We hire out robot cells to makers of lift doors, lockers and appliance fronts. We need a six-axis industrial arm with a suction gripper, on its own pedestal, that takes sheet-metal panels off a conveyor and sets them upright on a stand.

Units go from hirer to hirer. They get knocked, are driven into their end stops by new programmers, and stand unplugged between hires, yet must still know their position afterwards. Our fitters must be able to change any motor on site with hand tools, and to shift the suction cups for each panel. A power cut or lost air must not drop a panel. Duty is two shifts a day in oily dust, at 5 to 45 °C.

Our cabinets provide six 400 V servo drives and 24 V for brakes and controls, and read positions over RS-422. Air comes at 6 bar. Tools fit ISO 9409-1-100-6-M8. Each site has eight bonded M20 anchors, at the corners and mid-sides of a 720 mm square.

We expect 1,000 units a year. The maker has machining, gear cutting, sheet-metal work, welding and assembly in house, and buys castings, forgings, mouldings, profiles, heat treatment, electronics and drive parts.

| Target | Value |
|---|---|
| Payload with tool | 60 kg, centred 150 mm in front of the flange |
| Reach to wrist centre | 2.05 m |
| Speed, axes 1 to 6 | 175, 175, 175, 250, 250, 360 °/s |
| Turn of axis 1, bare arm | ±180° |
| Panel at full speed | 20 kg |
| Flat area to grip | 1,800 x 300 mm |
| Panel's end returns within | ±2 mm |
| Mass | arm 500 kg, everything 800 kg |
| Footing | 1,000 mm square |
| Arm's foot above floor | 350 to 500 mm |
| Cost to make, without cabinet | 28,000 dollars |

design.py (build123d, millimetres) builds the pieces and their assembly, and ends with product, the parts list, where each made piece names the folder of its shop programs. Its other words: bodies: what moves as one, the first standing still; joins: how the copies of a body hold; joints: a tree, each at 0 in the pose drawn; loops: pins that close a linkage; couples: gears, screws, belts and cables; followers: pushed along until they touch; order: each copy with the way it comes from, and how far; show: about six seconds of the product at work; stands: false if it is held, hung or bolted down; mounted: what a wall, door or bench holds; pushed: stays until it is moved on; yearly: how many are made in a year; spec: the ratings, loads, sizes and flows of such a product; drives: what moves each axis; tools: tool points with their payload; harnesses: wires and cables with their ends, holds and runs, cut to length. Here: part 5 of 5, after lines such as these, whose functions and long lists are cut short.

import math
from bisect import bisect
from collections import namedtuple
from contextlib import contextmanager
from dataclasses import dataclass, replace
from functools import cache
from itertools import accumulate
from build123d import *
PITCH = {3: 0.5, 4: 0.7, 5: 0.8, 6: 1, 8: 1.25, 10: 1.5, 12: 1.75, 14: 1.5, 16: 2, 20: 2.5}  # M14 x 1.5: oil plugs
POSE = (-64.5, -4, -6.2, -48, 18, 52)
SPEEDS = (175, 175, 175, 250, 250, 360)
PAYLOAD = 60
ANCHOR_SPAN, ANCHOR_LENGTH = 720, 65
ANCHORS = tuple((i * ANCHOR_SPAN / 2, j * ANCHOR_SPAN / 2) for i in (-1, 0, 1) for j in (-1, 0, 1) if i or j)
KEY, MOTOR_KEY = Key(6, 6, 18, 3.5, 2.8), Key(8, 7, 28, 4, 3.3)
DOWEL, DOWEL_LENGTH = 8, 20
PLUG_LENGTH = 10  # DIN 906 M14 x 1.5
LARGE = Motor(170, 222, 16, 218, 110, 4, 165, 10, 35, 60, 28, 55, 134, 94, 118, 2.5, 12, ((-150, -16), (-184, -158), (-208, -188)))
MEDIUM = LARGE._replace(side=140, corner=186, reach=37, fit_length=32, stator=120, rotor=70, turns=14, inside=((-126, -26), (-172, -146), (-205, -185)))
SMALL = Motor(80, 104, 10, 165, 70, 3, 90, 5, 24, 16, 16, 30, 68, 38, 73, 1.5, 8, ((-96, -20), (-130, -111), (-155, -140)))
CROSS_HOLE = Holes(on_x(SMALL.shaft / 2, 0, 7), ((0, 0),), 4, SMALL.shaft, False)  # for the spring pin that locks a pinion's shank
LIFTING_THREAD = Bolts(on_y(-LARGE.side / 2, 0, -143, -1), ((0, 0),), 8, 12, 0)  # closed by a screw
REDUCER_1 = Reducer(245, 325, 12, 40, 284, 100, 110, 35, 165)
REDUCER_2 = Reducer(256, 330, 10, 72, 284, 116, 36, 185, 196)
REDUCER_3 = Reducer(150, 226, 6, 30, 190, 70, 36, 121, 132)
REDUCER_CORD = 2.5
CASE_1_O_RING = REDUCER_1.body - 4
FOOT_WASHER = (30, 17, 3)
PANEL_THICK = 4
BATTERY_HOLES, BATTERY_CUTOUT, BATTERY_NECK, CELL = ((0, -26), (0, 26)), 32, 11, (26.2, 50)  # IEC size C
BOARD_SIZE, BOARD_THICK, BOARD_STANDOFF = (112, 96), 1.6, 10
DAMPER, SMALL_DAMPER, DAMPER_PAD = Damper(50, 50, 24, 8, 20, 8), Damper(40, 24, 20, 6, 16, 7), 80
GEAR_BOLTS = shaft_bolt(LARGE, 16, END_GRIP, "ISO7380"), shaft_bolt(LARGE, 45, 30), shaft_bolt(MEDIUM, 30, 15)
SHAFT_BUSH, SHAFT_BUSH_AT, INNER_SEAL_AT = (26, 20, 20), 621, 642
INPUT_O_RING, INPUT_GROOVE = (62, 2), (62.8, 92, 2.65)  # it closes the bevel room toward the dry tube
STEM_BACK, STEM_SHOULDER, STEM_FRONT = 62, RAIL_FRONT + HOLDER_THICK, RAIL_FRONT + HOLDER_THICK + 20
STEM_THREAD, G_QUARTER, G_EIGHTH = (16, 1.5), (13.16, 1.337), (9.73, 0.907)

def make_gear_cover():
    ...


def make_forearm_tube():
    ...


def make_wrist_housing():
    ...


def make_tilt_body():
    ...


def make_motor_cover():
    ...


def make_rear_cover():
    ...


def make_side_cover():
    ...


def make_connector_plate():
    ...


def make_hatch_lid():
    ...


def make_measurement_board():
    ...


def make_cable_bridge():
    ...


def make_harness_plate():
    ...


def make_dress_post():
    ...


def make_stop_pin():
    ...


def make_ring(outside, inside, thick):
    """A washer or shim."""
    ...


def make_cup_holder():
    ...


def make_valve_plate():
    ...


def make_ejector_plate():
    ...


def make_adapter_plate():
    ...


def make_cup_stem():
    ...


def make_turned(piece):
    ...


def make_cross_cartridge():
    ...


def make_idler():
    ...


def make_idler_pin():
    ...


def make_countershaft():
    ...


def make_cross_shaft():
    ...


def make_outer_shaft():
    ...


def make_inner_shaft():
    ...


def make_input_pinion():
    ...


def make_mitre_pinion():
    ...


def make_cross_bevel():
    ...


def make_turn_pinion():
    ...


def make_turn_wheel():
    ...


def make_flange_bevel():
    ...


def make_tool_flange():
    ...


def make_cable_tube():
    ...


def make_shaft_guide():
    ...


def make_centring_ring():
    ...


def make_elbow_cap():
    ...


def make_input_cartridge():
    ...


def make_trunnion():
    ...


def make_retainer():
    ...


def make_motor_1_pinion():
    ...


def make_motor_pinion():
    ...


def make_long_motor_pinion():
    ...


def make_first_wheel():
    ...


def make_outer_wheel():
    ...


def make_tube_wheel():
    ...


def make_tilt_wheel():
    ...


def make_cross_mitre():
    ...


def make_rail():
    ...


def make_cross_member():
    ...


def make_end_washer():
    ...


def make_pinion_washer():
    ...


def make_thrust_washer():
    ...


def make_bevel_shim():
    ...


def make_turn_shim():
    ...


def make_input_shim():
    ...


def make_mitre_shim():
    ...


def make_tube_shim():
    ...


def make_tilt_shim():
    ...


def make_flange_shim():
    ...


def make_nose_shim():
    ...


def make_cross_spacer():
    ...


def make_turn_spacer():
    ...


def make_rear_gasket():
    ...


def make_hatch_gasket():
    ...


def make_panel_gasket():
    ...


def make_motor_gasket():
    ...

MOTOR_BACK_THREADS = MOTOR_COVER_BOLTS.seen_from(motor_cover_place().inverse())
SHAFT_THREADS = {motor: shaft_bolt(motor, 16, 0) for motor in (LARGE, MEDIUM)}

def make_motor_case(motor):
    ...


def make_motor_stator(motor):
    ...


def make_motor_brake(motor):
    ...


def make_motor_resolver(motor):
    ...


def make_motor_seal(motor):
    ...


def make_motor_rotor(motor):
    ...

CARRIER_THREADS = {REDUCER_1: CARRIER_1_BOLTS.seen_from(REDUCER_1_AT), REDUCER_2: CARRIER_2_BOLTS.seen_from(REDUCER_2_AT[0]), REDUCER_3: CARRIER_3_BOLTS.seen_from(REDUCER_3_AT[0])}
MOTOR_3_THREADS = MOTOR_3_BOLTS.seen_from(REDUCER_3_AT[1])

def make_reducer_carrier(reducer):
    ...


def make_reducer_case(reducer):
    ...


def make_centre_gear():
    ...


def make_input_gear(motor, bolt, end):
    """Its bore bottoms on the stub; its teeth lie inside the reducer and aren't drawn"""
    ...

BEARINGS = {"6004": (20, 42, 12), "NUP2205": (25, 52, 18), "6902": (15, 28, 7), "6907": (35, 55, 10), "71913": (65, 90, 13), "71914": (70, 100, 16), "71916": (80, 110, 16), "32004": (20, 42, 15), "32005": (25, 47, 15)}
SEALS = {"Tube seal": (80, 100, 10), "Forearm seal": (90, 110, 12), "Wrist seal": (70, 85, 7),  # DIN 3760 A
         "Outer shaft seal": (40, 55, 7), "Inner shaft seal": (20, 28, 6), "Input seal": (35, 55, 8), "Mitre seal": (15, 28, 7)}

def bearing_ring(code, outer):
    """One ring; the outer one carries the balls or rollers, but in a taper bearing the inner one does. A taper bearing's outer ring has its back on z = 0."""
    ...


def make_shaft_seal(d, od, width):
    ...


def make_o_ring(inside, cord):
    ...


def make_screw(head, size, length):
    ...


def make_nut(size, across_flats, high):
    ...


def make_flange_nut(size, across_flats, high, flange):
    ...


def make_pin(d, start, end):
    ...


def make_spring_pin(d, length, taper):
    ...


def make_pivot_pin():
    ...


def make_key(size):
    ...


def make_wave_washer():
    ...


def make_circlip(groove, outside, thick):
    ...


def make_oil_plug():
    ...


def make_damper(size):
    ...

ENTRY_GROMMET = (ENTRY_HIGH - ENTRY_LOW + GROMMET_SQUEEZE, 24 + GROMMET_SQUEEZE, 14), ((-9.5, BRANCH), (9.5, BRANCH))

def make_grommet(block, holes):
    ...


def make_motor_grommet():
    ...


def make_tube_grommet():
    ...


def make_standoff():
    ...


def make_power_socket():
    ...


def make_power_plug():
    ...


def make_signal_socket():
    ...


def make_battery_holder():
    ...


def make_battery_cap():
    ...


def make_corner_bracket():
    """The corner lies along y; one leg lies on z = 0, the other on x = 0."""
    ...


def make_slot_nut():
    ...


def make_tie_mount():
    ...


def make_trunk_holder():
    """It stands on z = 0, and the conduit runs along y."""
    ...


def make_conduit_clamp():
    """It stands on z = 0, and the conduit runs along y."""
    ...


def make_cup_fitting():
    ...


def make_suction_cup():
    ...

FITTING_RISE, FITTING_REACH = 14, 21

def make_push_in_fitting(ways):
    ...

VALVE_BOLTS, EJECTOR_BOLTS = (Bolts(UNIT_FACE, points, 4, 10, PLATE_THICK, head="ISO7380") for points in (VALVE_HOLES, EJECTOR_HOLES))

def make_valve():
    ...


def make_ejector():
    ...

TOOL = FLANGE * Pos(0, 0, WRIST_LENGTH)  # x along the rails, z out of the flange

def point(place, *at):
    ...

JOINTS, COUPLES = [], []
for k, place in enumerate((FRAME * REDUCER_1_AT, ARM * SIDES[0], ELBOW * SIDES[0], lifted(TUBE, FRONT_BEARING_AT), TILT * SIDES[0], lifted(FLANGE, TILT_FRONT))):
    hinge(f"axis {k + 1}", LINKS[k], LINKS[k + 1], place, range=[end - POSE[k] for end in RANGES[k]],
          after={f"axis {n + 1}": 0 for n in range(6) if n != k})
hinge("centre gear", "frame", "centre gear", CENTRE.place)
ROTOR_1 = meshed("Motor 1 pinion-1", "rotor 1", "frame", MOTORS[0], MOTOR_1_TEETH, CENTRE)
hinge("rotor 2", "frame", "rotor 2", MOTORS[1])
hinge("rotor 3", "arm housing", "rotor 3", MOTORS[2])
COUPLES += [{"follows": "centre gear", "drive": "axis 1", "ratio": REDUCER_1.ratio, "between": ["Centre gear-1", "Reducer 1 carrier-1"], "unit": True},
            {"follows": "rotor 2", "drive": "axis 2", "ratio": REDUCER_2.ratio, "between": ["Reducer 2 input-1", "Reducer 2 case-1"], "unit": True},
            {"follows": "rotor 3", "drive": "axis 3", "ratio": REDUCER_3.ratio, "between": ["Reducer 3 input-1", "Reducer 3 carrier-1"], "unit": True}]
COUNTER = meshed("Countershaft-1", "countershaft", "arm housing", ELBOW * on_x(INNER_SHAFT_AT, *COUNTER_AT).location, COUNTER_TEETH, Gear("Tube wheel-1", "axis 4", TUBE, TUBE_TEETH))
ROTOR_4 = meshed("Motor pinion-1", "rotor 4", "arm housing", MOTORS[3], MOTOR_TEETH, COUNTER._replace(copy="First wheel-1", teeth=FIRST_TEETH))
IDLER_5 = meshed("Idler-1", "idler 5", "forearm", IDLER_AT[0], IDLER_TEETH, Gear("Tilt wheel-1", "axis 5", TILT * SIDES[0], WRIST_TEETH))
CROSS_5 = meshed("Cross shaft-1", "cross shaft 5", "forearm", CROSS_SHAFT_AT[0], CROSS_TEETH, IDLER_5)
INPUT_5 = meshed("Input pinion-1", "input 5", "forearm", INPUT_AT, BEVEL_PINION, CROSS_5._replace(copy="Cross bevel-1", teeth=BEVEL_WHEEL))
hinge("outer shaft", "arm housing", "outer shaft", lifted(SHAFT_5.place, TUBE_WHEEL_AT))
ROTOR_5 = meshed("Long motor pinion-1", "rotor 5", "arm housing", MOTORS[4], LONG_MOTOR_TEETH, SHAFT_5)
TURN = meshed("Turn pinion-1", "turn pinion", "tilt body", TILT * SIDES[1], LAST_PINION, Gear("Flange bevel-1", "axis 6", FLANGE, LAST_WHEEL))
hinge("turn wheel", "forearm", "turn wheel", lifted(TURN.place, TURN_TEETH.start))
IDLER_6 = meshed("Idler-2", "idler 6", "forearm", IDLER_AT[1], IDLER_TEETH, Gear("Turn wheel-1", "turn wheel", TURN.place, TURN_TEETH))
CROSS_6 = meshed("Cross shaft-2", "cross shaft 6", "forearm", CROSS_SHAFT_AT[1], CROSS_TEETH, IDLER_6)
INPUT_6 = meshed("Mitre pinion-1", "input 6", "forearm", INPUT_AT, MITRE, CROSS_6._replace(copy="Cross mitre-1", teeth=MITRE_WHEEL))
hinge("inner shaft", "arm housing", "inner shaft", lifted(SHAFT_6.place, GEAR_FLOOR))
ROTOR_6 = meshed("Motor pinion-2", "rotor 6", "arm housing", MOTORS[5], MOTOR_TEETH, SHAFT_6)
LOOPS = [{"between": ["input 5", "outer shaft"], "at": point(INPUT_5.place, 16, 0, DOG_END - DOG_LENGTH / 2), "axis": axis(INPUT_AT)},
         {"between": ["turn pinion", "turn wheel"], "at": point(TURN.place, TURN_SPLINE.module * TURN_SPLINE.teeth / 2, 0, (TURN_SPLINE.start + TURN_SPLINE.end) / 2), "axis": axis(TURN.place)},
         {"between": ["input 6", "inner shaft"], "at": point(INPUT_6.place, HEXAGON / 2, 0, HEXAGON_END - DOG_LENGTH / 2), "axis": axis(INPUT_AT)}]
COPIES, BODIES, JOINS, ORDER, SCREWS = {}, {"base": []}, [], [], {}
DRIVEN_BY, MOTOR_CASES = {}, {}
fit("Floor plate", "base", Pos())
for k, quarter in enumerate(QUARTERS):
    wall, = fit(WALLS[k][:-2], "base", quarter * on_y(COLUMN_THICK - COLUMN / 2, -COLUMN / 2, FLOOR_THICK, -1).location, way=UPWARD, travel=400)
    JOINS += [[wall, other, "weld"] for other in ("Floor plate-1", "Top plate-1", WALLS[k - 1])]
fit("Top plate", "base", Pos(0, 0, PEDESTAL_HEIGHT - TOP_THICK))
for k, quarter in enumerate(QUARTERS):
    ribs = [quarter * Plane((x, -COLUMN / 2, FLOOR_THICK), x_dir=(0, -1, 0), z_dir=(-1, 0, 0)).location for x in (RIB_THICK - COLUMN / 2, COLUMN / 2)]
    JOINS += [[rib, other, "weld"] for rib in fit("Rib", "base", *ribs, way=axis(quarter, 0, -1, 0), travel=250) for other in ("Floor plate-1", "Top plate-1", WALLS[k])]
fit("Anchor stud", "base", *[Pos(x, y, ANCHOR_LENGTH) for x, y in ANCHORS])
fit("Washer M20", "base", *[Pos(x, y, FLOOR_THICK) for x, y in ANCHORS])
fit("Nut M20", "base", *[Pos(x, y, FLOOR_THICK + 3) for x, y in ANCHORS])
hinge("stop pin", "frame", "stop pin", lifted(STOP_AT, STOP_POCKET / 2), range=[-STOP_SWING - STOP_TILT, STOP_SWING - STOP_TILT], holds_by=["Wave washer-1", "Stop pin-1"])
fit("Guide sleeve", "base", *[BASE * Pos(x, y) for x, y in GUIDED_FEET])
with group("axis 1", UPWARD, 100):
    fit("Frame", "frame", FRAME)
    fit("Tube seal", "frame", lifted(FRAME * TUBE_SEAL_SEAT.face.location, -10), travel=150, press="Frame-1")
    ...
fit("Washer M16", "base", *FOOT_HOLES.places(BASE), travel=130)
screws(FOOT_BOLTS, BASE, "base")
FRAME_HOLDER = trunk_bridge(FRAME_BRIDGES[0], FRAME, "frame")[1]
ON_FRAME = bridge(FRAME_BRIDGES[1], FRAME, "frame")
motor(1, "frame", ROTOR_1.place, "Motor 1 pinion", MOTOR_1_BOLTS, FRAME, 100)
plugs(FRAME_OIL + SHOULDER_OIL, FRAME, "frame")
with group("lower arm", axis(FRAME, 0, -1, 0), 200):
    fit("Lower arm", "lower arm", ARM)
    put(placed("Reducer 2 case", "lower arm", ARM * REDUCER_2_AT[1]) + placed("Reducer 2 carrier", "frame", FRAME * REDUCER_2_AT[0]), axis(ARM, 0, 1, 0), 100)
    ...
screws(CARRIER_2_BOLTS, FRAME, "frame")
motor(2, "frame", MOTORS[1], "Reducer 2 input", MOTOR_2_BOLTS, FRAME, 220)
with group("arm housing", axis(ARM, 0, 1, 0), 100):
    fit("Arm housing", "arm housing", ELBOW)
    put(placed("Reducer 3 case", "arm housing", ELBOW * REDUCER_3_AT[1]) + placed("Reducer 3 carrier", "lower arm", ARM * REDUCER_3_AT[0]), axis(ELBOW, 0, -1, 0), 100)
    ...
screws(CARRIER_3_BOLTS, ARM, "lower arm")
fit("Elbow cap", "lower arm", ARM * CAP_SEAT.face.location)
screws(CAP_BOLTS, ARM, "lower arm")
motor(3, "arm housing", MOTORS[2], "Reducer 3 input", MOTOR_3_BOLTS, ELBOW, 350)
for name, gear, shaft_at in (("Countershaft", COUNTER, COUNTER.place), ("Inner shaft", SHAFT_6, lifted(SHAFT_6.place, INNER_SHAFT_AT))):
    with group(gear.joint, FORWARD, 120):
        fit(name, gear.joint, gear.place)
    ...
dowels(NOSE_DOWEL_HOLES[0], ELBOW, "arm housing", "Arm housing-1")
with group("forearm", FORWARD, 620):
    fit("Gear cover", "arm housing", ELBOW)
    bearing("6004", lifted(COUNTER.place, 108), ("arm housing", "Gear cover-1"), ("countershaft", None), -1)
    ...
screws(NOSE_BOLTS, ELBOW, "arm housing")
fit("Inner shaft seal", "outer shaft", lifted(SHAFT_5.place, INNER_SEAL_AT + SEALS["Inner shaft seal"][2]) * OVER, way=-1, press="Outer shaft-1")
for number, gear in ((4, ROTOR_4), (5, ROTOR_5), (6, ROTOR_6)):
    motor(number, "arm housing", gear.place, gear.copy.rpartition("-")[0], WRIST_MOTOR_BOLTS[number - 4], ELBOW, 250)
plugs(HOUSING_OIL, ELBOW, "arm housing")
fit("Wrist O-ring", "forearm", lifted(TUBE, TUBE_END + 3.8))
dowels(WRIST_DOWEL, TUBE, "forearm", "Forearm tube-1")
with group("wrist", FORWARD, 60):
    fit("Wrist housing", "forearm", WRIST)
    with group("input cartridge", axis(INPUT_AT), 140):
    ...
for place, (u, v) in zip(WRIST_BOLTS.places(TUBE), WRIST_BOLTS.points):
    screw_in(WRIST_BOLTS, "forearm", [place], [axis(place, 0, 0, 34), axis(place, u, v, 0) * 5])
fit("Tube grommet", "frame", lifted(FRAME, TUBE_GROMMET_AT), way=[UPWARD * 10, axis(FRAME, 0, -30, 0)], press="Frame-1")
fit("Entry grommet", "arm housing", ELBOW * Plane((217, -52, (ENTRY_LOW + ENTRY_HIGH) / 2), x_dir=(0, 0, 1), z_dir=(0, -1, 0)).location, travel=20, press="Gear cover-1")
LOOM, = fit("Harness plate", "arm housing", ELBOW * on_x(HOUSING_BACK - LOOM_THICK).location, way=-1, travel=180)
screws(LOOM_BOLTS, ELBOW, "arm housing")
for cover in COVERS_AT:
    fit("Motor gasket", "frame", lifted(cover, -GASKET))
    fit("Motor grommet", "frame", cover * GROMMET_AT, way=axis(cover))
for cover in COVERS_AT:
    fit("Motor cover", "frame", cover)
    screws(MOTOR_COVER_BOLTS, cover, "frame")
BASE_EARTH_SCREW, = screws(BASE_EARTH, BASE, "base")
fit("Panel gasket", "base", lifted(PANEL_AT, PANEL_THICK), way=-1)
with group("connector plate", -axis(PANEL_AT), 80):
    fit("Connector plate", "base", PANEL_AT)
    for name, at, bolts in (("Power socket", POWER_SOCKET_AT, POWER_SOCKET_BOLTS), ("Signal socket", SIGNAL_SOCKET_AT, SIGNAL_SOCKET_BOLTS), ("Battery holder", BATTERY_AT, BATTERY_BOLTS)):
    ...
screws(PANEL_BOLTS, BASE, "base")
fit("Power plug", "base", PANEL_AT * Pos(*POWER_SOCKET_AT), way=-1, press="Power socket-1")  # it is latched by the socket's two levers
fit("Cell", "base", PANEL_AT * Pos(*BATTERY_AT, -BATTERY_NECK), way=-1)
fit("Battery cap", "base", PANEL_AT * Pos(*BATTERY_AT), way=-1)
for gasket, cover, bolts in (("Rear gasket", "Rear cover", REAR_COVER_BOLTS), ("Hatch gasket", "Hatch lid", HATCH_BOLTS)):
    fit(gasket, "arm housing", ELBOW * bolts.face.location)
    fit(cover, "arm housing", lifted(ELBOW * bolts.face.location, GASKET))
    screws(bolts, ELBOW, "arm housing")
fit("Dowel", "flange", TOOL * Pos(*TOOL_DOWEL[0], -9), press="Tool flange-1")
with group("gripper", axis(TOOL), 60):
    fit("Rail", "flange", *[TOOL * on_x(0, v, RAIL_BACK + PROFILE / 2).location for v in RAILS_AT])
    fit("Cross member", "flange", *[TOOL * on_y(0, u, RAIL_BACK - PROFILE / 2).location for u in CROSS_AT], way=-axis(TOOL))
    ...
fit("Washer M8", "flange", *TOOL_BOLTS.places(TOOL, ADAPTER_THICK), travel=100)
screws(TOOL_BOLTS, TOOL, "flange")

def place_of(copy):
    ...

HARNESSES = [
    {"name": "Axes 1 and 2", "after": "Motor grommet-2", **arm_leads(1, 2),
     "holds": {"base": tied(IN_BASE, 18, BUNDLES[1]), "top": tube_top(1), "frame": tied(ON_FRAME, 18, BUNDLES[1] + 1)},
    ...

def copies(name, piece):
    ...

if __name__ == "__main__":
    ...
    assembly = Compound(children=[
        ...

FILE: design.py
        *copies("Gear cover", make_gear_cover()),  # Gear cover
        *copies("Forearm tube", make_forearm_tube()),  # Forearm tube
        *copies("Wrist housing", make_wrist_housing()),  # Wrist housing
        *copies("Tilt body", make_tilt_body()),  # Tilt body
        *copies("Motor cover", make_motor_cover()),  # Motor cover
        *copies("Rear cover", make_rear_cover()),  # Rear cover
        *copies("Side cover", make_side_cover()),  # Side cover
        *copies("Elbow cap", make_elbow_cap()),  # Elbow cap
        *copies("Cable tube", make_cable_tube()),  # Cable tube
        *copies("Stop pin", make_stop_pin()),  # Stop pin
        *copies("Cable bridge", make_cable_bridge()),  # Cable bridge
        *copies("Harness plate", make_harness_plate()),  # Harness plate
        *copies("Dress post", make_dress_post()),  # Dress post
        *copies("Connector plate", make_connector_plate()),  # Connector plate
        *copies("Measurement board", make_measurement_board()),  # Measurement board
        *copies("Panel gasket", make_panel_gasket()),  # Panel gasket
        *copies("Motor gasket", make_motor_gasket()),  # Motor gasket
        *copies("Rear gasket", make_rear_gasket()),  # Rear gasket
        *copies("Hatch gasket", make_hatch_gasket()),  # Hatch gasket
        *copies("Hatch lid", make_hatch_lid()),  # Hatch lid
        *copies("Motor 1 pinion", make_motor_1_pinion()),  # Motor 1 pinion
        *copies("Motor pinion", make_motor_pinion()),  # Motor pinion
        *copies("Long motor pinion", make_long_motor_pinion()),  # Long motor pinion
        *copies("First wheel", make_first_wheel()),  # First wheel
        *copies("Countershaft", make_countershaft()),  # Countershaft
        *copies("Tube wheel", make_tube_wheel()),  # Tube wheel
        *copies("Outer wheel", make_outer_wheel()),  # Outer wheel
        *copies("Outer shaft", make_outer_shaft()),  # Outer shaft
        *copies("Inner shaft", make_inner_shaft()),  # Inner shaft
        *copies("Shaft guide", make_shaft_guide()),  # Shaft guide
        *copies("Input cartridge", make_input_cartridge()),  # Input cartridge
        *copies("Input pinion", make_input_pinion()),  # Input pinion
        *copies("Mitre pinion", make_mitre_pinion()),  # Mitre pinion
        *copies("Cross cartridge", make_cross_cartridge()),  # Cross cartridge
        *copies("Cross shaft", make_cross_shaft()),  # Cross shaft
        *copies("Cross bevel", make_cross_bevel()),  # Cross bevel
        *copies("Cross mitre", make_cross_mitre()),  # Cross mitre
        *copies("Idler pin", make_idler_pin()),  # Idler pin
        *copies("Idler", make_idler()),  # Idler
        *copies("Tilt wheel", make_tilt_wheel()),  # Tilt wheel
        *copies("Trunnion", make_trunnion()),  # Trunnion
        *copies("Turn wheel", make_turn_wheel()),  # Turn wheel
        *copies("Turn pinion", make_turn_pinion()),  # Turn pinion
        *copies("Flange bevel", make_flange_bevel()),  # Flange bevel
        *copies("Retainer", make_retainer()),  # Retainer
        *copies("Tool flange", make_tool_flange()),  # Tool flange
        *copies("End washer", make_end_washer()),  # End washer
        *copies("Pinion washer", make_pinion_washer()),  # Pinion washer
        *copies("Thrust washer", make_thrust_washer()),  # Thrust washer
        *copies("Bevel shim", make_bevel_shim()),  # Bevel shim
        *copies("Turn shim", make_turn_shim()),  # Turn shim
        *copies("Input shim", make_input_shim()),  # Input shim
        *copies("Mitre shim", make_mitre_shim()),  # Mitre shim
        *copies("Tube shim", make_tube_shim()),  # Tube shim
        *copies("Tilt shim", make_tilt_shim()),  # Tilt shim
        *copies("Flange shim", make_flange_shim()),  # Flange shim
        *copies("Nose shim", make_nose_shim()),  # Nose shim
        *copies("Cross spacer", make_cross_spacer()),  # Cross spacer
        *copies("Turn spacer", make_turn_spacer()),  # Turn spacer
        *copies("Adapter plate", make_adapter_plate()),  # Adapter plate
        *copies("Centring ring", make_centring_ring()),  # Centring ring
        *copies("Rail", make_rail()),  # Rail
        *copies("Cross member", make_cross_member()),  # Cross member
        *copies("Valve plate", make_valve_plate()),  # Valve plate
        *copies("Ejector plate", make_ejector_plate()),  # Ejector plate
        *copies("Cup holder", make_cup_holder()),  # Cup holder
        *copies("Cup stem", make_cup_stem()),  # Cup stem
        *copies("Large motor case", make_motor_case(LARGE)),  # Large motor case
        *copies("Large motor stator", make_motor_stator(LARGE)),  # Large motor stator
        *copies("Large motor brake", make_motor_brake(LARGE)),  # Large motor brake
        *copies("Large motor resolver", make_motor_resolver(LARGE)),  # Large motor resolver
        *copies("Large motor rotor", make_motor_rotor(LARGE)),  # Large motor rotor
        *copies("Large motor seal", make_motor_seal(LARGE)),  # Large motor seal
        *copies("Large motor O-ring", make_o_ring(LARGE.o_ring, LARGE.cord)),  # Large motor O-ring
        *copies("Medium motor case", make_motor_case(MEDIUM)),  # Medium motor case
        *copies("Medium motor stator", make_motor_stator(MEDIUM)),  # Medium motor stator
        *copies("Medium motor brake", make_motor_brake(MEDIUM)),  # Medium motor brake
        *copies("Medium motor resolver", make_motor_resolver(MEDIUM)),  # Medium motor resolver
        *copies("Medium motor rotor", make_motor_rotor(MEDIUM)),  # Medium motor rotor
        *copies("Medium motor seal", make_motor_seal(MEDIUM)),  # Medium motor seal
        *copies("Small motor case", make_motor_case(SMALL)),  # Small motor case
        *copies("Small motor stator", make_motor_stator(SMALL)),  # Small motor stator
        *copies("Small motor brake", make_motor_brake(SMALL)),  # Small motor brake
        *copies("Small motor resolver", make_motor_resolver(SMALL)),  # Small motor resolver
        *copies("Small motor rotor", make_motor_rotor(SMALL)),  # Small motor rotor
        *copies("Small motor seal", make_motor_seal(SMALL)),  # Small motor seal
        *copies("Small motor O-ring", make_o_ring(SMALL.o_ring, SMALL.cord)),  # Small motor O-ring
        *copies("Reducer 1 case", make_reducer_case(REDUCER_1)),  # Reducer 1 case
        *copies("Reducer 1 carrier", make_reducer_carrier(REDUCER_1)),  # Reducer 1 carrier
        *copies("Carrier 1 O-ring", make_o_ring(REDUCER_1.o_ring, REDUCER_CORD)),  # Carrier 1 O-ring
        *copies("Case 1 O-ring", make_o_ring(CASE_1_O_RING, REDUCER_CORD)),  # Case 1 O-ring
        *copies("Reducer 2 case", make_reducer_case(REDUCER_2)),  # Reducer 2 case
        *copies("Reducer 2 carrier", make_reducer_carrier(REDUCER_2)),  # Reducer 2 carrier
        *copies("Carrier 2 O-ring", make_o_ring(REDUCER_2.o_ring, REDUCER_CORD)),  # Carrier 2 O-ring
        *copies("Reducer 3 case", make_reducer_case(REDUCER_3)),  # Reducer 3 case
        *copies("Reducer 3 carrier", make_reducer_carrier(REDUCER_3)),  # Reducer 3 carrier
        *copies("Carrier 3 O-ring", make_o_ring(REDUCER_3.o_ring, REDUCER_CORD)),  # Carrier 3 O-ring
        *copies("Centre gear", make_centre_gear()),  # Centre gear
        *copies("Reducer 2 input", make_input_gear(LARGE, GEAR_BOLTS[1], 198)),  # Reducer 2 input
        *copies("Reducer 3 input", make_input_gear(MEDIUM, GEAR_BOLTS[2], 63)),  # Reducer 3 input
        *copies("Bearing 6004 outer", make_turned(bearing_ring("6004", outer=True))),  # Bearing 6004 outer
        *copies("Bearing 6004 inner", make_turned(bearing_ring("6004", outer=False))),  # Bearing 6004 inner
        *copies("Bearing NUP2205 outer", make_turned(bearing_ring("NUP2205", outer=True))),  # Bearing NUP2205 outer
        *copies("Bearing NUP2205 inner", make_turned(bearing_ring("NUP2205", outer=False))),  # Bearing NUP2205 inner
        *copies("Bearing 6902 outer", make_turned(bearing_ring("6902", outer=True))),  # Bearing 6902 outer
        *copies("Bearing 6902 inner", make_turned(bearing_ring("6902", outer=False))),  # Bearing 6902 inner
        *copies("Bearing 6907 outer", make_turned(bearing_ring("6907", outer=True))),  # Bearing 6907 outer
        *copies("Bearing 6907 inner", make_turned(bearing_ring("6907", outer=False))),  # Bearing 6907 inner
        *copies("Bearing 71913 outer", make_turned(bearing_ring("71913", outer=True))),  # Bearing 71913 outer
        *copies("Bearing 71913 inner", make_turned(bearing_ring("71913", outer=False))),  # Bearing 71913 inner
        *copies("Bearing 71916 outer", make_turned(bearing_ring("71916", outer=True))),  # Bearing 71916 outer
        *copies("Bearing 71916 inner", make_turned(bearing_ring("71916", outer=False))),  # Bearing 71916 inner
        *copies("Bearing 32004 outer", make_turned(bearing_ring("32004", outer=True))),  # Bearing 32004 outer
        *copies("Bearing 32004 inner", make_turned(bearing_ring("32004", outer=False))),  # Bearing 32004 inner
        *copies("Bearing 32005 outer", make_turned(bearing_ring("32005", outer=True))),  # Bearing 32005 outer
        *copies("Bearing 32005 inner", make_turned(bearing_ring("32005", outer=False))),  # Bearing 32005 inner
        *copies("Bearing 71914 outer", make_turned(bearing_ring("71914", outer=True))),  # Bearing 71914 outer
        *copies("Bearing 71914 inner", make_turned(bearing_ring("71914", outer=False))),  # Bearing 71914 inner
        *copies("Tube seal", make_shaft_seal(*SEALS["Tube seal"])),  # Tube seal
        *copies("Forearm seal", make_shaft_seal(*SEALS["Forearm seal"])),  # Forearm seal
        *copies("Wrist seal", make_shaft_seal(*SEALS["Wrist seal"])),  # Wrist seal
        *copies("Outer shaft seal", make_shaft_seal(*SEALS["Outer shaft seal"])),  # Outer shaft seal
        *copies("Inner shaft seal", make_shaft_seal(*SEALS["Inner shaft seal"])),  # Inner shaft seal
        *copies("Input seal", make_shaft_seal(*SEALS["Input seal"])),  # Input seal
        *copies("Mitre seal", make_shaft_seal(*SEALS["Mitre seal"])),  # Mitre seal
        *copies("Shaft bush", make_ring(*SHAFT_BUSH)),  # Shaft bush
        *copies("Tube O-ring", make_o_ring(76, 2)),  # Tube O-ring
        *copies("Earth nut", make_flange_nut(5, 8, 5, 11.8)),  # Earth nut
        *copies("Wrist O-ring", make_o_ring(96, 2)),  # Wrist O-ring
        *copies("Input O-ring", make_o_ring(*INPUT_O_RING)),  # Input O-ring
        *copies("Small cross pin", make_spring_pin(CROSS_HOLE.d, SMALL.shaft, 0.75)),  # Small cross pin
        *copies("Dowel", make_pin(DOWEL, 0, DOWEL_LENGTH)),  # Dowel
        *copies("Pivot pin", make_pivot_pin()),  # Pivot pin
        *copies("Anchor stud", make_pin(20, -ANCHOR_LENGTH, 0)),  # Anchor stud
        *copies("Washer M20", make_ring(37, 21, 3)),  # Washer M20
        *copies("Washer M16", make_ring(*FOOT_WASHER)),  # Washer M16
        *copies("Washer M8", make_ring(16, 8.4, 1.6)),  # Washer M8
        *copies("Wave washer", make_wave_washer()),  # Wave washer
        *copies("Nut M20", make_nut(20, 30, 18)),  # Nut M20
        *copies("Nut M5", make_nut(5, 8, 4.7)),  # Nut M5
        *copies("Stem nut", make_nut(16, 24, 8)),  # Stem nut
        *copies("Key", make_key(KEY)),  # Key
        *copies("Motor key", make_key(MOTOR_KEY)),  # Motor key
        *copies("Circlip 35", make_circlip(33, 40.8, 1.5)),  # Circlip 35
        *copies("Circlip 15", make_circlip(14.3, 18.7, 1)),  # Circlip 15
        *copies("Oil plug", make_oil_plug()),  # Oil plug
        *copies("Damper", make_damper(DAMPER)),  # Damper
        *copies("Small damper", make_damper(SMALL_DAMPER)),  # Small damper
        *copies("Motor grommet", make_motor_grommet()),  # Motor grommet
        *copies("Entry grommet", make_grommet(*ENTRY_GROMMET)),  # Entry grommet
        *copies("Tube grommet", make_tube_grommet()),  # Tube grommet
        *copies("Push-in elbow", make_push_in_fitting(1)),  # Push-in elbow
        *copies("Push-in tee", make_push_in_fitting(2)),  # Push-in tee
        *copies("Tie mount", make_tie_mount()),  # Tie mount
        *copies("Trunk holder", make_trunk_holder()),  # Trunk holder
        *copies("Conduit clamp", make_conduit_clamp()),  # Conduit clamp
        *copies("Standoff", make_standoff()),  # Standoff
        *copies("Power socket", make_power_socket()),  # Power socket
        *copies("Power plug", make_power_plug()),  # Power plug
        *copies("Signal socket", make_signal_socket()),  # Signal socket
        *copies("Battery holder", make_battery_holder()),  # Battery holder
        *copies("Battery cap", make_battery_cap()),  # Battery cap
        *copies("Cell", make_pin(CELL[0], 0, CELL[1])),  # Cell
        *copies("Corner bracket", make_corner_bracket()),  # Corner bracket
        *copies("Slot nut", make_slot_nut()),  # Slot nut
        *copies("Cup fitting", make_cup_fitting()),  # Cup fitting
        *copies("Suction cup", make_suction_cup()),  # Suction cup
        *copies("Valve", make_valve()),  # Valve
        *copies("Ejector", make_ejector()),  # Ejector
        *copies("Button screw M4x10", make_screw("ISO7380", 4, 10)),  # Button screw M4x10
        *copies("Button screw M5x12", make_screw("ISO7380", 5, 12)),  # Button screw M5x12
        *copies("Button screw M6x12", make_screw("ISO7380", 6, 12)),  # Button screw M6x12
        *copies("Button screw M6x14", make_screw("ISO7380", 6, 14)),  # Button screw M6x14
        *copies("Button screw M8x12", make_screw("ISO7380", 8, 12)),  # Button screw M8x12
        *copies("Button screw M8x16", make_screw("ISO7380", 8, 16)),  # Button screw M8x16
        *copies("Cap screw M3x6", make_screw("ISO4762", 3, 6)),  # Cap screw M3x6

        *copies("Cap screw M4x8", make_screw("ISO4762", 4, 8)),  # Cap screw M4x8
        *copies("Cap screw M4x16", make_screw("ISO4762", 4, 16)),  # Cap screw M4x16
        *copies("Cap screw M5x14", make_screw("ISO4762", 5, 14)),  # Cap screw M5x14
        *copies("Cap screw M5x16", make_screw("ISO4762", 5, 16)),  # Cap screw M5x16
        *copies("Cap screw M5x18", make_screw("ISO4762", 5, 18)),  # Cap screw M5x18
        *copies("Cap screw M5x20", make_screw("ISO4762", 5, 20)),  # Cap screw M5x20
        *copies("Cap screw M5x35", make_screw("ISO4762", 5, 35)),  # Cap screw M5x35
        *copies("Cap screw M5x45", make_screw("ISO4762", 5, 45)),  # Cap screw M5x45
        *copies("Cap screw M6x10", make_screw("ISO4762", 6, 10)),  # Cap screw M6x10
        *copies("Cap screw M6x16", make_screw("ISO4762", 6, 16)),  # Cap screw M6x16
        *copies("Cap screw M6x30", make_screw("ISO4762", 6, 30)),  # Cap screw M6x30
        *copies("Cap screw M6x35", make_screw("ISO4762", 6, 35)),  # Cap screw M6x35
        *copies("Cap screw M6x50", make_screw("ISO4762", 6, 50)),  # Cap screw M6x50
        *copies("Cap screw M8x12", make_screw("ISO4762", 8, 12)),  # Cap screw M8x12
        *copies("Cap screw M8x20", make_screw("ISO4762", 8, 20)),  # Cap screw M8x20
        *copies("Cap screw M8x30", make_screw("ISO4762", 8, 30)),  # Cap screw M8x30
        *copies("Cap screw M8x45", make_screw("ISO4762", 8, 45)),  # Cap screw M8x45
        *copies("Cap screw M10x30", make_screw("ISO4762", 10, 30)),  # Cap screw M10x30
        *copies("Cap screw M10x35", make_screw("ISO4762", 10, 35)),  # Cap screw M10x35
        *copies("Cap screw M10x60", make_screw("ISO4762", 10, 60)),  # Cap screw M10x60
        *copies("Cap screw M12x45", make_screw("ISO4762", 12, 45)),  # Cap screw M12x45
        *copies("Hexagon bolt M8x35", make_screw("ISO4017", 8, 35)),  # Hexagon bolt M8x35
        *copies("Hexagon bolt M16x70", make_screw("ISO4017", 16, 70)),  # Hexagon bolt M16x70
    ])

ORANGE = "#d2502a paint"


def made(material, finish, *names):
    return {name: {"folder": name.lower().replace(" ", "_"), "material": material, "finish": finish} for name in names}


def unit(name, material, finish, grams, **more):
    return {"bought": name, "material": material, "finish": finish, "grams": grams, **more}


def thread(male, d, pitch, start, end):
    return {"male": male, "d": d, "pitch": pitch, "from": [0, 0, start], "to": [0, 0, end]}


def tapped(bolts):
    return [{"male": False, "d": bolts.size, "pitch": PITCH[bolts.size], "from": a.position, "to": b.position} for a, b in zip(bolts.places(Pos(), 0), bolts.places(Pos(), -bolts.thread))]


def servo(kind, name, finish, grams, **threads):
    looks = {"case": ("aluminium", finish), "stator": ("steel", "copper"), "brake": ("steel", "blackened steel"), "resolver": ("steel", "zinc steel"), "rotor": ("steel", "ground steel"), "seal": ("rubber FKM", "black rubber")}
    return {f"{kind} motor {part}": unit(name, *look, mass, **({"threads": threads[part]} if part in threads else {})) for (part, look), mass in zip(looks.items(), grams)}


def bearing_pieces():
    kinds = {"6": "deep groove ball bearing", "7": "angular contact ball bearing", "3": "taper roller bearing", "N": "cylindrical roller bearing"}
    grams = {"6004": 69, "NUP2205": 170, "6902": 17, "6907": 75, "71913": 200, "71916": 370, "32004": 98, "32005": 115, "71914": 340}
    suffixes = {"6004": " C4", "6902": " C3", "6907": " C3", "71913": " AC"}  # C3, C4: room for their tight seats; AC: 25 degrees of contact
    return {f"Bearing {code} {part}": unit("{} {}{}, {} x {} x {}".format(kinds[code[0]], code, suffixes.get(code, ""), *BEARINGS[code]), "bearing steel 100Cr6", "ground steel", round(grams[code] * share))
            for code in BEARINGS for part, share in zip(("outer", "inner"), (0.3, 0.7) if code[0] == "3" else (0.72, 0.28))}


REDUCER_NAMES = ("hollow cycloidal reducer 325 x 127, 35 to 1, 2000 N m, with main bearings for 7000 N m (14000 for moments), seals and centre gear",
                 "cycloidal reducer 330 x 123, 185 to 1, 3136 N m, with main bearings, seal and input gear",
                 "cycloidal gearhead reducer 226 x 70, 121 to 1, 1600 N m, closed and greased, with main bearings, seal and input gear")
HOLDER_NAME = "panel battery holder for one C cell, with sealed screw cap, spring contacts, fuse and leads"
CUP_NAME = "vacuum suction cup 80 mm, flat, silicone, G1/4 male, 170 N"
BRIGHT_SCREWS = "Cap screw M8x20", "Button screw M4x10", "Button screw M6x12", "Button screw M6x14"  # zinc flake
PIECES = {
    **made("mild steel S235", ORANGE, "Floor plate", "Column wall", "Port wall", "Top plate", "Rib"),
    **made("ductile iron", ORANGE, "Base", "Frame", "Lower arm", "Forearm tube", "Tilt body"),
    **made("aluminium A356", ORANGE, "Arm housing", "Gear cover", "Wrist housing", "Motor cover", "Rear cover", "Side cover"),
    **made("aluminium 6061-T6", ORANGE, "Elbow cap"),
    **made("aluminium 5052-H32", ORANGE, "Hatch lid", "Base cover"),
    **made("aluminium 5052-H32", "aluminium", "Harness plate"),
    **made("structural steel S355", ORANGE, "Cable bridge"),
    **made("mild steel S235", "black paint", "Connector plate"),
    **made("structural steel S355", "zinc steel", "Stop pin", "Dress post"),
    **made("mild steel S235", "zinc steel", "Cup holder"),
    **made("mild steel S235", "blackened steel", "Cable tube"),
    **made("mild steel S235", "steel", "End washer", "Pinion washer"),
    **made("case-hardening steel 16MnCr5", "steel", "Motor 1 pinion", "Motor pinion", "Long motor pinion", "First wheel", "Countershaft", "Tube wheel", "Outer wheel", "Input pinion", "Mitre pinion",
           "Cross shaft", "Cross bevel", "Cross mitre", "Idler", "Tilt wheel", "Turn wheel", "Turn pinion", "Flange bevel"),
    **made("steel C45", "steel", "Outer shaft", "Inner shaft", "Input cartridge", "Cross cartridge", "Idler pin", "Trunnion", "Cross spacer", "Turn spacer", "Guide sleeve"),
    **made("alloy steel 42CrMo4", "blackened steel", "Retainer", "Tool flange"),
    **made("brass C260", "brass", "Bevel shim", "Turn shim", "Input shim", "Mitre shim", "Tube shim", "Tilt shim", "Flange shim", "Nose shim"),
    **made("phosphor bronze", "bronze", "Thrust washer"),
    **made("rubber NBR", "black rubber", "Panel gasket", "Motor gasket", "Rear gasket", "Hatch gasket", "Base gasket"),
    **made("FR4", "green plastic", "Measurement board"),
    **made("aluminium 6061-T6", "aluminium", "Adapter plate", "Centring ring", "Cup stem", "Shaft guide"),
    **made("aluminium 6063-T6", "aluminium", "Rail", "Cross member"),
    **made("aluminium 5052-H32", "#8a9290 paint", "Valve plate", "Ejector plate"),
    **servo("Large", "AC servo motor 170 frame, 400 V, 20 A, 24 N m, 50 N m peak, 5400 rpm, with shaft seal, resolver and 24 V spring brake of 50 N m", ORANGE, (7050, 6950, 2000, 400, 6550, 10),
            case=tapped(MOTOR_BACK_THREADS) + tapped(LIFTING_THREAD), rotor=tapped(SHAFT_THREADS[LARGE])),
    **servo("Medium", "AC servo motor 140 frame, 400 V, 10 A, 17 N m, 45 N m peak, 3600 rpm, with shaft seal, resolver and 24 V spring brake of 32 N m", "black paint", (4000, 5200, 1500, 330, 3100, 10),
            rotor=tapped(SHAFT_THREADS[MEDIUM])),
    **servo("Small", "AC servo motor 80 frame, 400 V, 3.5 A, 4 N m, 12 N m peak, 4500 rpm, with shaft seal, resolver and 24 V spring brake of 6 N m", "black paint", (1200, 1300, 330, 140, 750, 7)),
    "Reducer 1 case": unit(REDUCER_NAMES[0], "steel", "blackened steel", 14500),
    "Reducer 1 carrier": unit(REDUCER_NAMES[0], "steel", "steel", 27000, threads=tapped(CARRIER_THREADS[REDUCER_1])),
    "Centre gear": unit(REDUCER_NAMES[0], "steel", "ground steel", 6500),
    "Reducer 2 case": unit(REDUCER_NAMES[1], "steel", ORANGE, 19000),
    "Reducer 2 carrier": unit(REDUCER_NAMES[1], "steel", "steel", 28000, threads=tapped(CARRIER_THREADS[REDUCER_2])),
    "Reducer 2 input": unit(REDUCER_NAMES[1], "steel", "ground steel", 1050),
    "Reducer 3 case": unit(REDUCER_NAMES[2], "steel", ORANGE, 8000, threads=tapped(MOTOR_3_THREADS)),
    "Reducer 3 carrier": unit(REDUCER_NAMES[2], "steel", "steel", 6500, threads=tapped(CARRIER_THREADS[REDUCER_3])),
    "Reducer 3 input": unit(REDUCER_NAMES[2], "steel", "ground steel", 300),
    **bearing_pieces(),
    **{name: unit("rotary shaft seal {} x {} x {}, type A, nbr".format(*sizes), "rubber", "black rubber", grams) for (name, sizes), grams in zip(SEALS.items(), (40, 55, 18, 11, 3, 16, 5))},
    "Large motor O-ring": {"bought": f"ORING {LARGE.o_ring}x{LARGE.cord}"},
    "Small motor O-ring": {"bought": f"ORING {SMALL.o_ring}x{SMALL.cord}"},
    **{f"Carrier {k + 1} O-ring": {"bought": f"ORING {reducer.o_ring}x{REDUCER_CORD}"} for k, reducer in enumerate(CARRIER_THREADS)},
    "Case 1 O-ring": {"bought": f"ORING {CASE_1_O_RING}x{REDUCER_CORD}"},
    "Tube O-ring": {"bought": "ORING 76x2"},
    "Wrist O-ring": {"bought": "ORING 96x2"},
    "Input O-ring": {"bought": "ORING {}x{}".format(*INPUT_O_RING)},
    **{name: {"bought": standard} | ({"finish": "zinc steel"} if name in BRIGHT_SCREWS else {}) for name, standard in SCREWS.items()},
    "Small cross pin": unit("slotted spring pin ISO 8752 4 x 24, heavy duty, 11.24 kN", "spring steel", "blackened steel", 1.4),
    "Dowel": {"bought": "ISO2338 8x20"},
    "Pivot pin": unit("hardened and ground steel pin 12 f7 x 60 with M6 pulling thread", "steel", "ground steel", 50),
    "Anchor stud": {"bought": f"ROD M20x{ANCHOR_LENGTH}", "hosted": True},  # the 170 mm that are bonded in the floor are left out
    "Washer M20": {"bought": "ISO7089 M20"},
    "Washer M8": {"bought": "ISO7089 M8"},
    "Washer M16": {"bought": "ISO7089 M16"},
    "Wave washer": unit("wave spring washer DIN137 B 13 x 24 x 1.2, for M12", "spring steel", "bright steel", 3),
    "Nut M20": {"bought": "ISO4032 M20"},
    "Nut M5": {"bought": "ISO4032 M5"},
    "Earth nut": unit("serrated flange nut M5, class 8, zinc plated, DIN 6923", "steel, class 8", "zinc steel", 2.1, threads=[thread(False, 5, PITCH[5], 0, 5)]),
    "Stem nut": {"bought": "ISO4035 M16x1.5"},
    "Key": unit("parallel key DIN 6885 A 6 x 6 x 18", "steel", "steel", 4.7),
    "Motor key": unit("parallel key DIN 6885 A 8 x 7 x 28", "steel", "steel", 11.6),
    "Shaft bush": unit("sintered bronze bush 20 x 26 x 20", "sintered bronze SINT-A50, oil-soaked", "bronze", 28.6),
    "Circlip 35": unit("external circlip DIN 471 35 x 1.5", "spring steel", "blackened steel", 5, flexible=True),
    "Circlip 15": unit("external circlip DIN 471 15 x 1", "spring steel", "blackened steel", 0.8, flexible=True),
    "Oil plug": unit("taper screw plug DIN 906 M14 x 1.5", "steel", "zinc steel", 9.4, threads=[thread(True, 14, PITCH[14], 0, -PLUG_LENGTH)]),
    "Damper": unit("polyurethane stop buffer 50 x 50 x 24 with steel bush", "TPU", "black rubber", 70),
    "Small damper": unit("polyurethane stop buffer 40 x 24 x 20 with steel bush", "TPU", "black rubber", 21),
    "Motor grommet": unit("split two-hole cable grommet for a 44 mm notch", "rubber", "black rubber", 10),
    "Entry grommet": unit("split two-hole cable grommet for a 40 mm duct", "rubber", "black rubber", 9),
    "Tube grommet": unit("split two-hole strain relief grommet for an 84 mm bore", "rubber", "black rubber", 70),
    "Standoff": unit("hexagon standoff M3 x 10, male and female", "brass", "nickel", 2, threads=[thread(True, 3, 0.5, 0, -PANEL_THICK), thread(False, 3, 0.5, BOARD_STANDOFF, BOARD_STANDOFF - 7)]),
    "Power socket": unit("heavy-duty modular bulkhead connector, 500 V, 6 poles of 40 A and 30 of 16 A", "aluminium", "black paint", 260),
    "Power plug": unit("heavy-duty modular hood plug, 500 V, 6 poles of 40 A and 30 of 16 A", "aluminium", "black paint", 380),
    "Signal socket": unit("M23 flange socket, 12 poles", "zinc", "nickel", 70),
    "Battery holder": unit(HOLDER_NAME, "PA6-GF30", "black plastic", 34, threads=[thread(True, BATTERY_CUTOUT, 1.5, -3, -BATTERY_NECK)]),
    "Battery cap": unit(HOLDER_NAME, "PA6-GF30", "black plastic", 8, threads=[thread(False, BATTERY_CUTOUT, 1.5, -3, -BATTERY_NECK)]),
    "Cell": unit("primary lithium cell ER26500, size C, 3.6 V 8.5 Ah", "steel", "blue plastic", 52),
    "Corner bracket": unit("die-cast corner bracket 40 x 40 for slot 8", "aluminium", "aluminium", 36),
    "Slot nut": unit("hammer nut for profile 40, slot 8, M6, steel", "steel", "zinc steel", 5, threads=[thread(False, 6, 1, 2.2, -5)]),
    "Tie mount": unit("screw-on cable tie mount, M6", "PA6", "black plastic", 4),
    "Trunk holder": unit("conduit holder with snap lid for corrugated conduit NW 17", "PA6", "#c4c8cc plastic", 9),
    "Conduit clamp": unit("conduit holder for corrugated conduit NW 48", "PA6", "#27406b plastic", 75),
    "Cup fitting": unit(CUP_NAME, "aluminium", "blackened steel", 10, threads=[thread(True, *G_QUARTER, 0, 9.5)]),
    "Suction cup": unit(CUP_NAME, "silicone", "#c8402c rubber", 24),
    "Push-in elbow": unit("push-in elbow G1/8, 6 mm tube", "brass", "nickel", 22, threads=[thread(True, *G_EIGHTH, 0, -6)]),
    "Push-in tee": unit("push-in tee G1/8, 6 mm tube", "brass", "nickel", 30, threads=[thread(True, *G_EIGHTH, 0, -6)]),
    "Valve": unit("twin 2/2 solenoid valve, one normally open and one normally closed, 24 V 3 W each, with M8 plug, sensor socket and push-in fittings", "aluminium", "grey paint", 420, threads=tapped(VALVE_BOLTS)),
    "Ejector": unit("twin multistage vacuum ejector in one block, each half with two vacuum ports, filter, check valves and 24 V vacuum switch, with common air port, release port and silencer, switches in series", "PA6-GF30", "black plastic", 780, threads=tapped(EJECTOR_BOLTS)),
}

# N m at the joint: the current limit on axis 1, the reducers' ratings on axes 2 and 3, motor x ratio less the mesh losses on axes 4 and 5, what the turn pinion bears on axis 6.
# Each drive allows twice this for seconds. Stretched out, the arm tilts the bearings of axis 1 with 3500 N m at rest, and with about 9000 when the brakes close at full speed.
TORQUES, PEAK = (1470, 3130, 1600, 205, 205, 120), 2
DRIVES = [{"joint": f"axis {n}", "by": DRIVEN_BY[n], "rated": rated, "peak": PEAK * rated, "speed": SPEEDS[n - 1], "brake": True}
          | ({"with": f"axis {n - 1}"} if n > 4 else {})  # motor 6 turns with axis 4 as well
          for n, rated in enumerate(TORQUES, 1)]


def move_to(angles, seconds):
    return {"move": {f"axis {k + 1}": angle - POSE[k] for k, angle in enumerate(angles)}, "seconds": seconds}


product = {
    "name": "Six-axis industrial arm, 60 kg, 2.05 m, with suction gripper",
    "yearly": 1000,
    "pieces": PIECES,
    "bodies": BODIES,
    "joins": JOINS,
    "joints": JOINTS,
    "couples": COUPLES,
    "loops": LOOPS,
    "followers": [{"joint": "stop pin", "between": ["Stop pin-1", "Base-1"], "pushed": True}],
    "drives": DRIVES,
    "tools": [{"on": "Tool flange-1", "at": TOOL.position, "payload_kg": PAYLOAD}],  # the arm's rating, with the gripper's 17 kg; these eight cups are for panels of 20 kg at full speed
    "harnesses": HARNESSES,
    "order": ORDER,
    "show": [move_to((-100, 20, 10, 0, 60, 0), 1.4), move_to((-100, 40, 22, 0, 28, 0), 0.8), move_to((-100, 10, 0, 0, 80, 0), 0.9),
             move_to((85, 15, 20, 0, -35, 90), 2), move_to(POSE, 1.6)],
    "stands": False,
    "mounted": ["Floor plate-1", *(f"Anchor stud-{k + 1}" for k in range(len(ANCHORS)))],
    "spec": {"grams": 425000 + 280000 + 17000,
             "loads": [{"on": "Tool flange-1", "newtons": 10 * PAYLOAD, "way": [0, 0, -1], "at": TOOL.position}],
             "mates": [["Tool flange-1", "PCD 100"]],
             "flows": [{"of": "air", "bar": -0.7, "in": point(STEMS[0], 0, 0, STEM_FRONT + 18), "out": point(place_of("Push-in elbow-1"), FITTING_REACH - 2, 0, FITTING_RISE), "bore": 4}]},
}
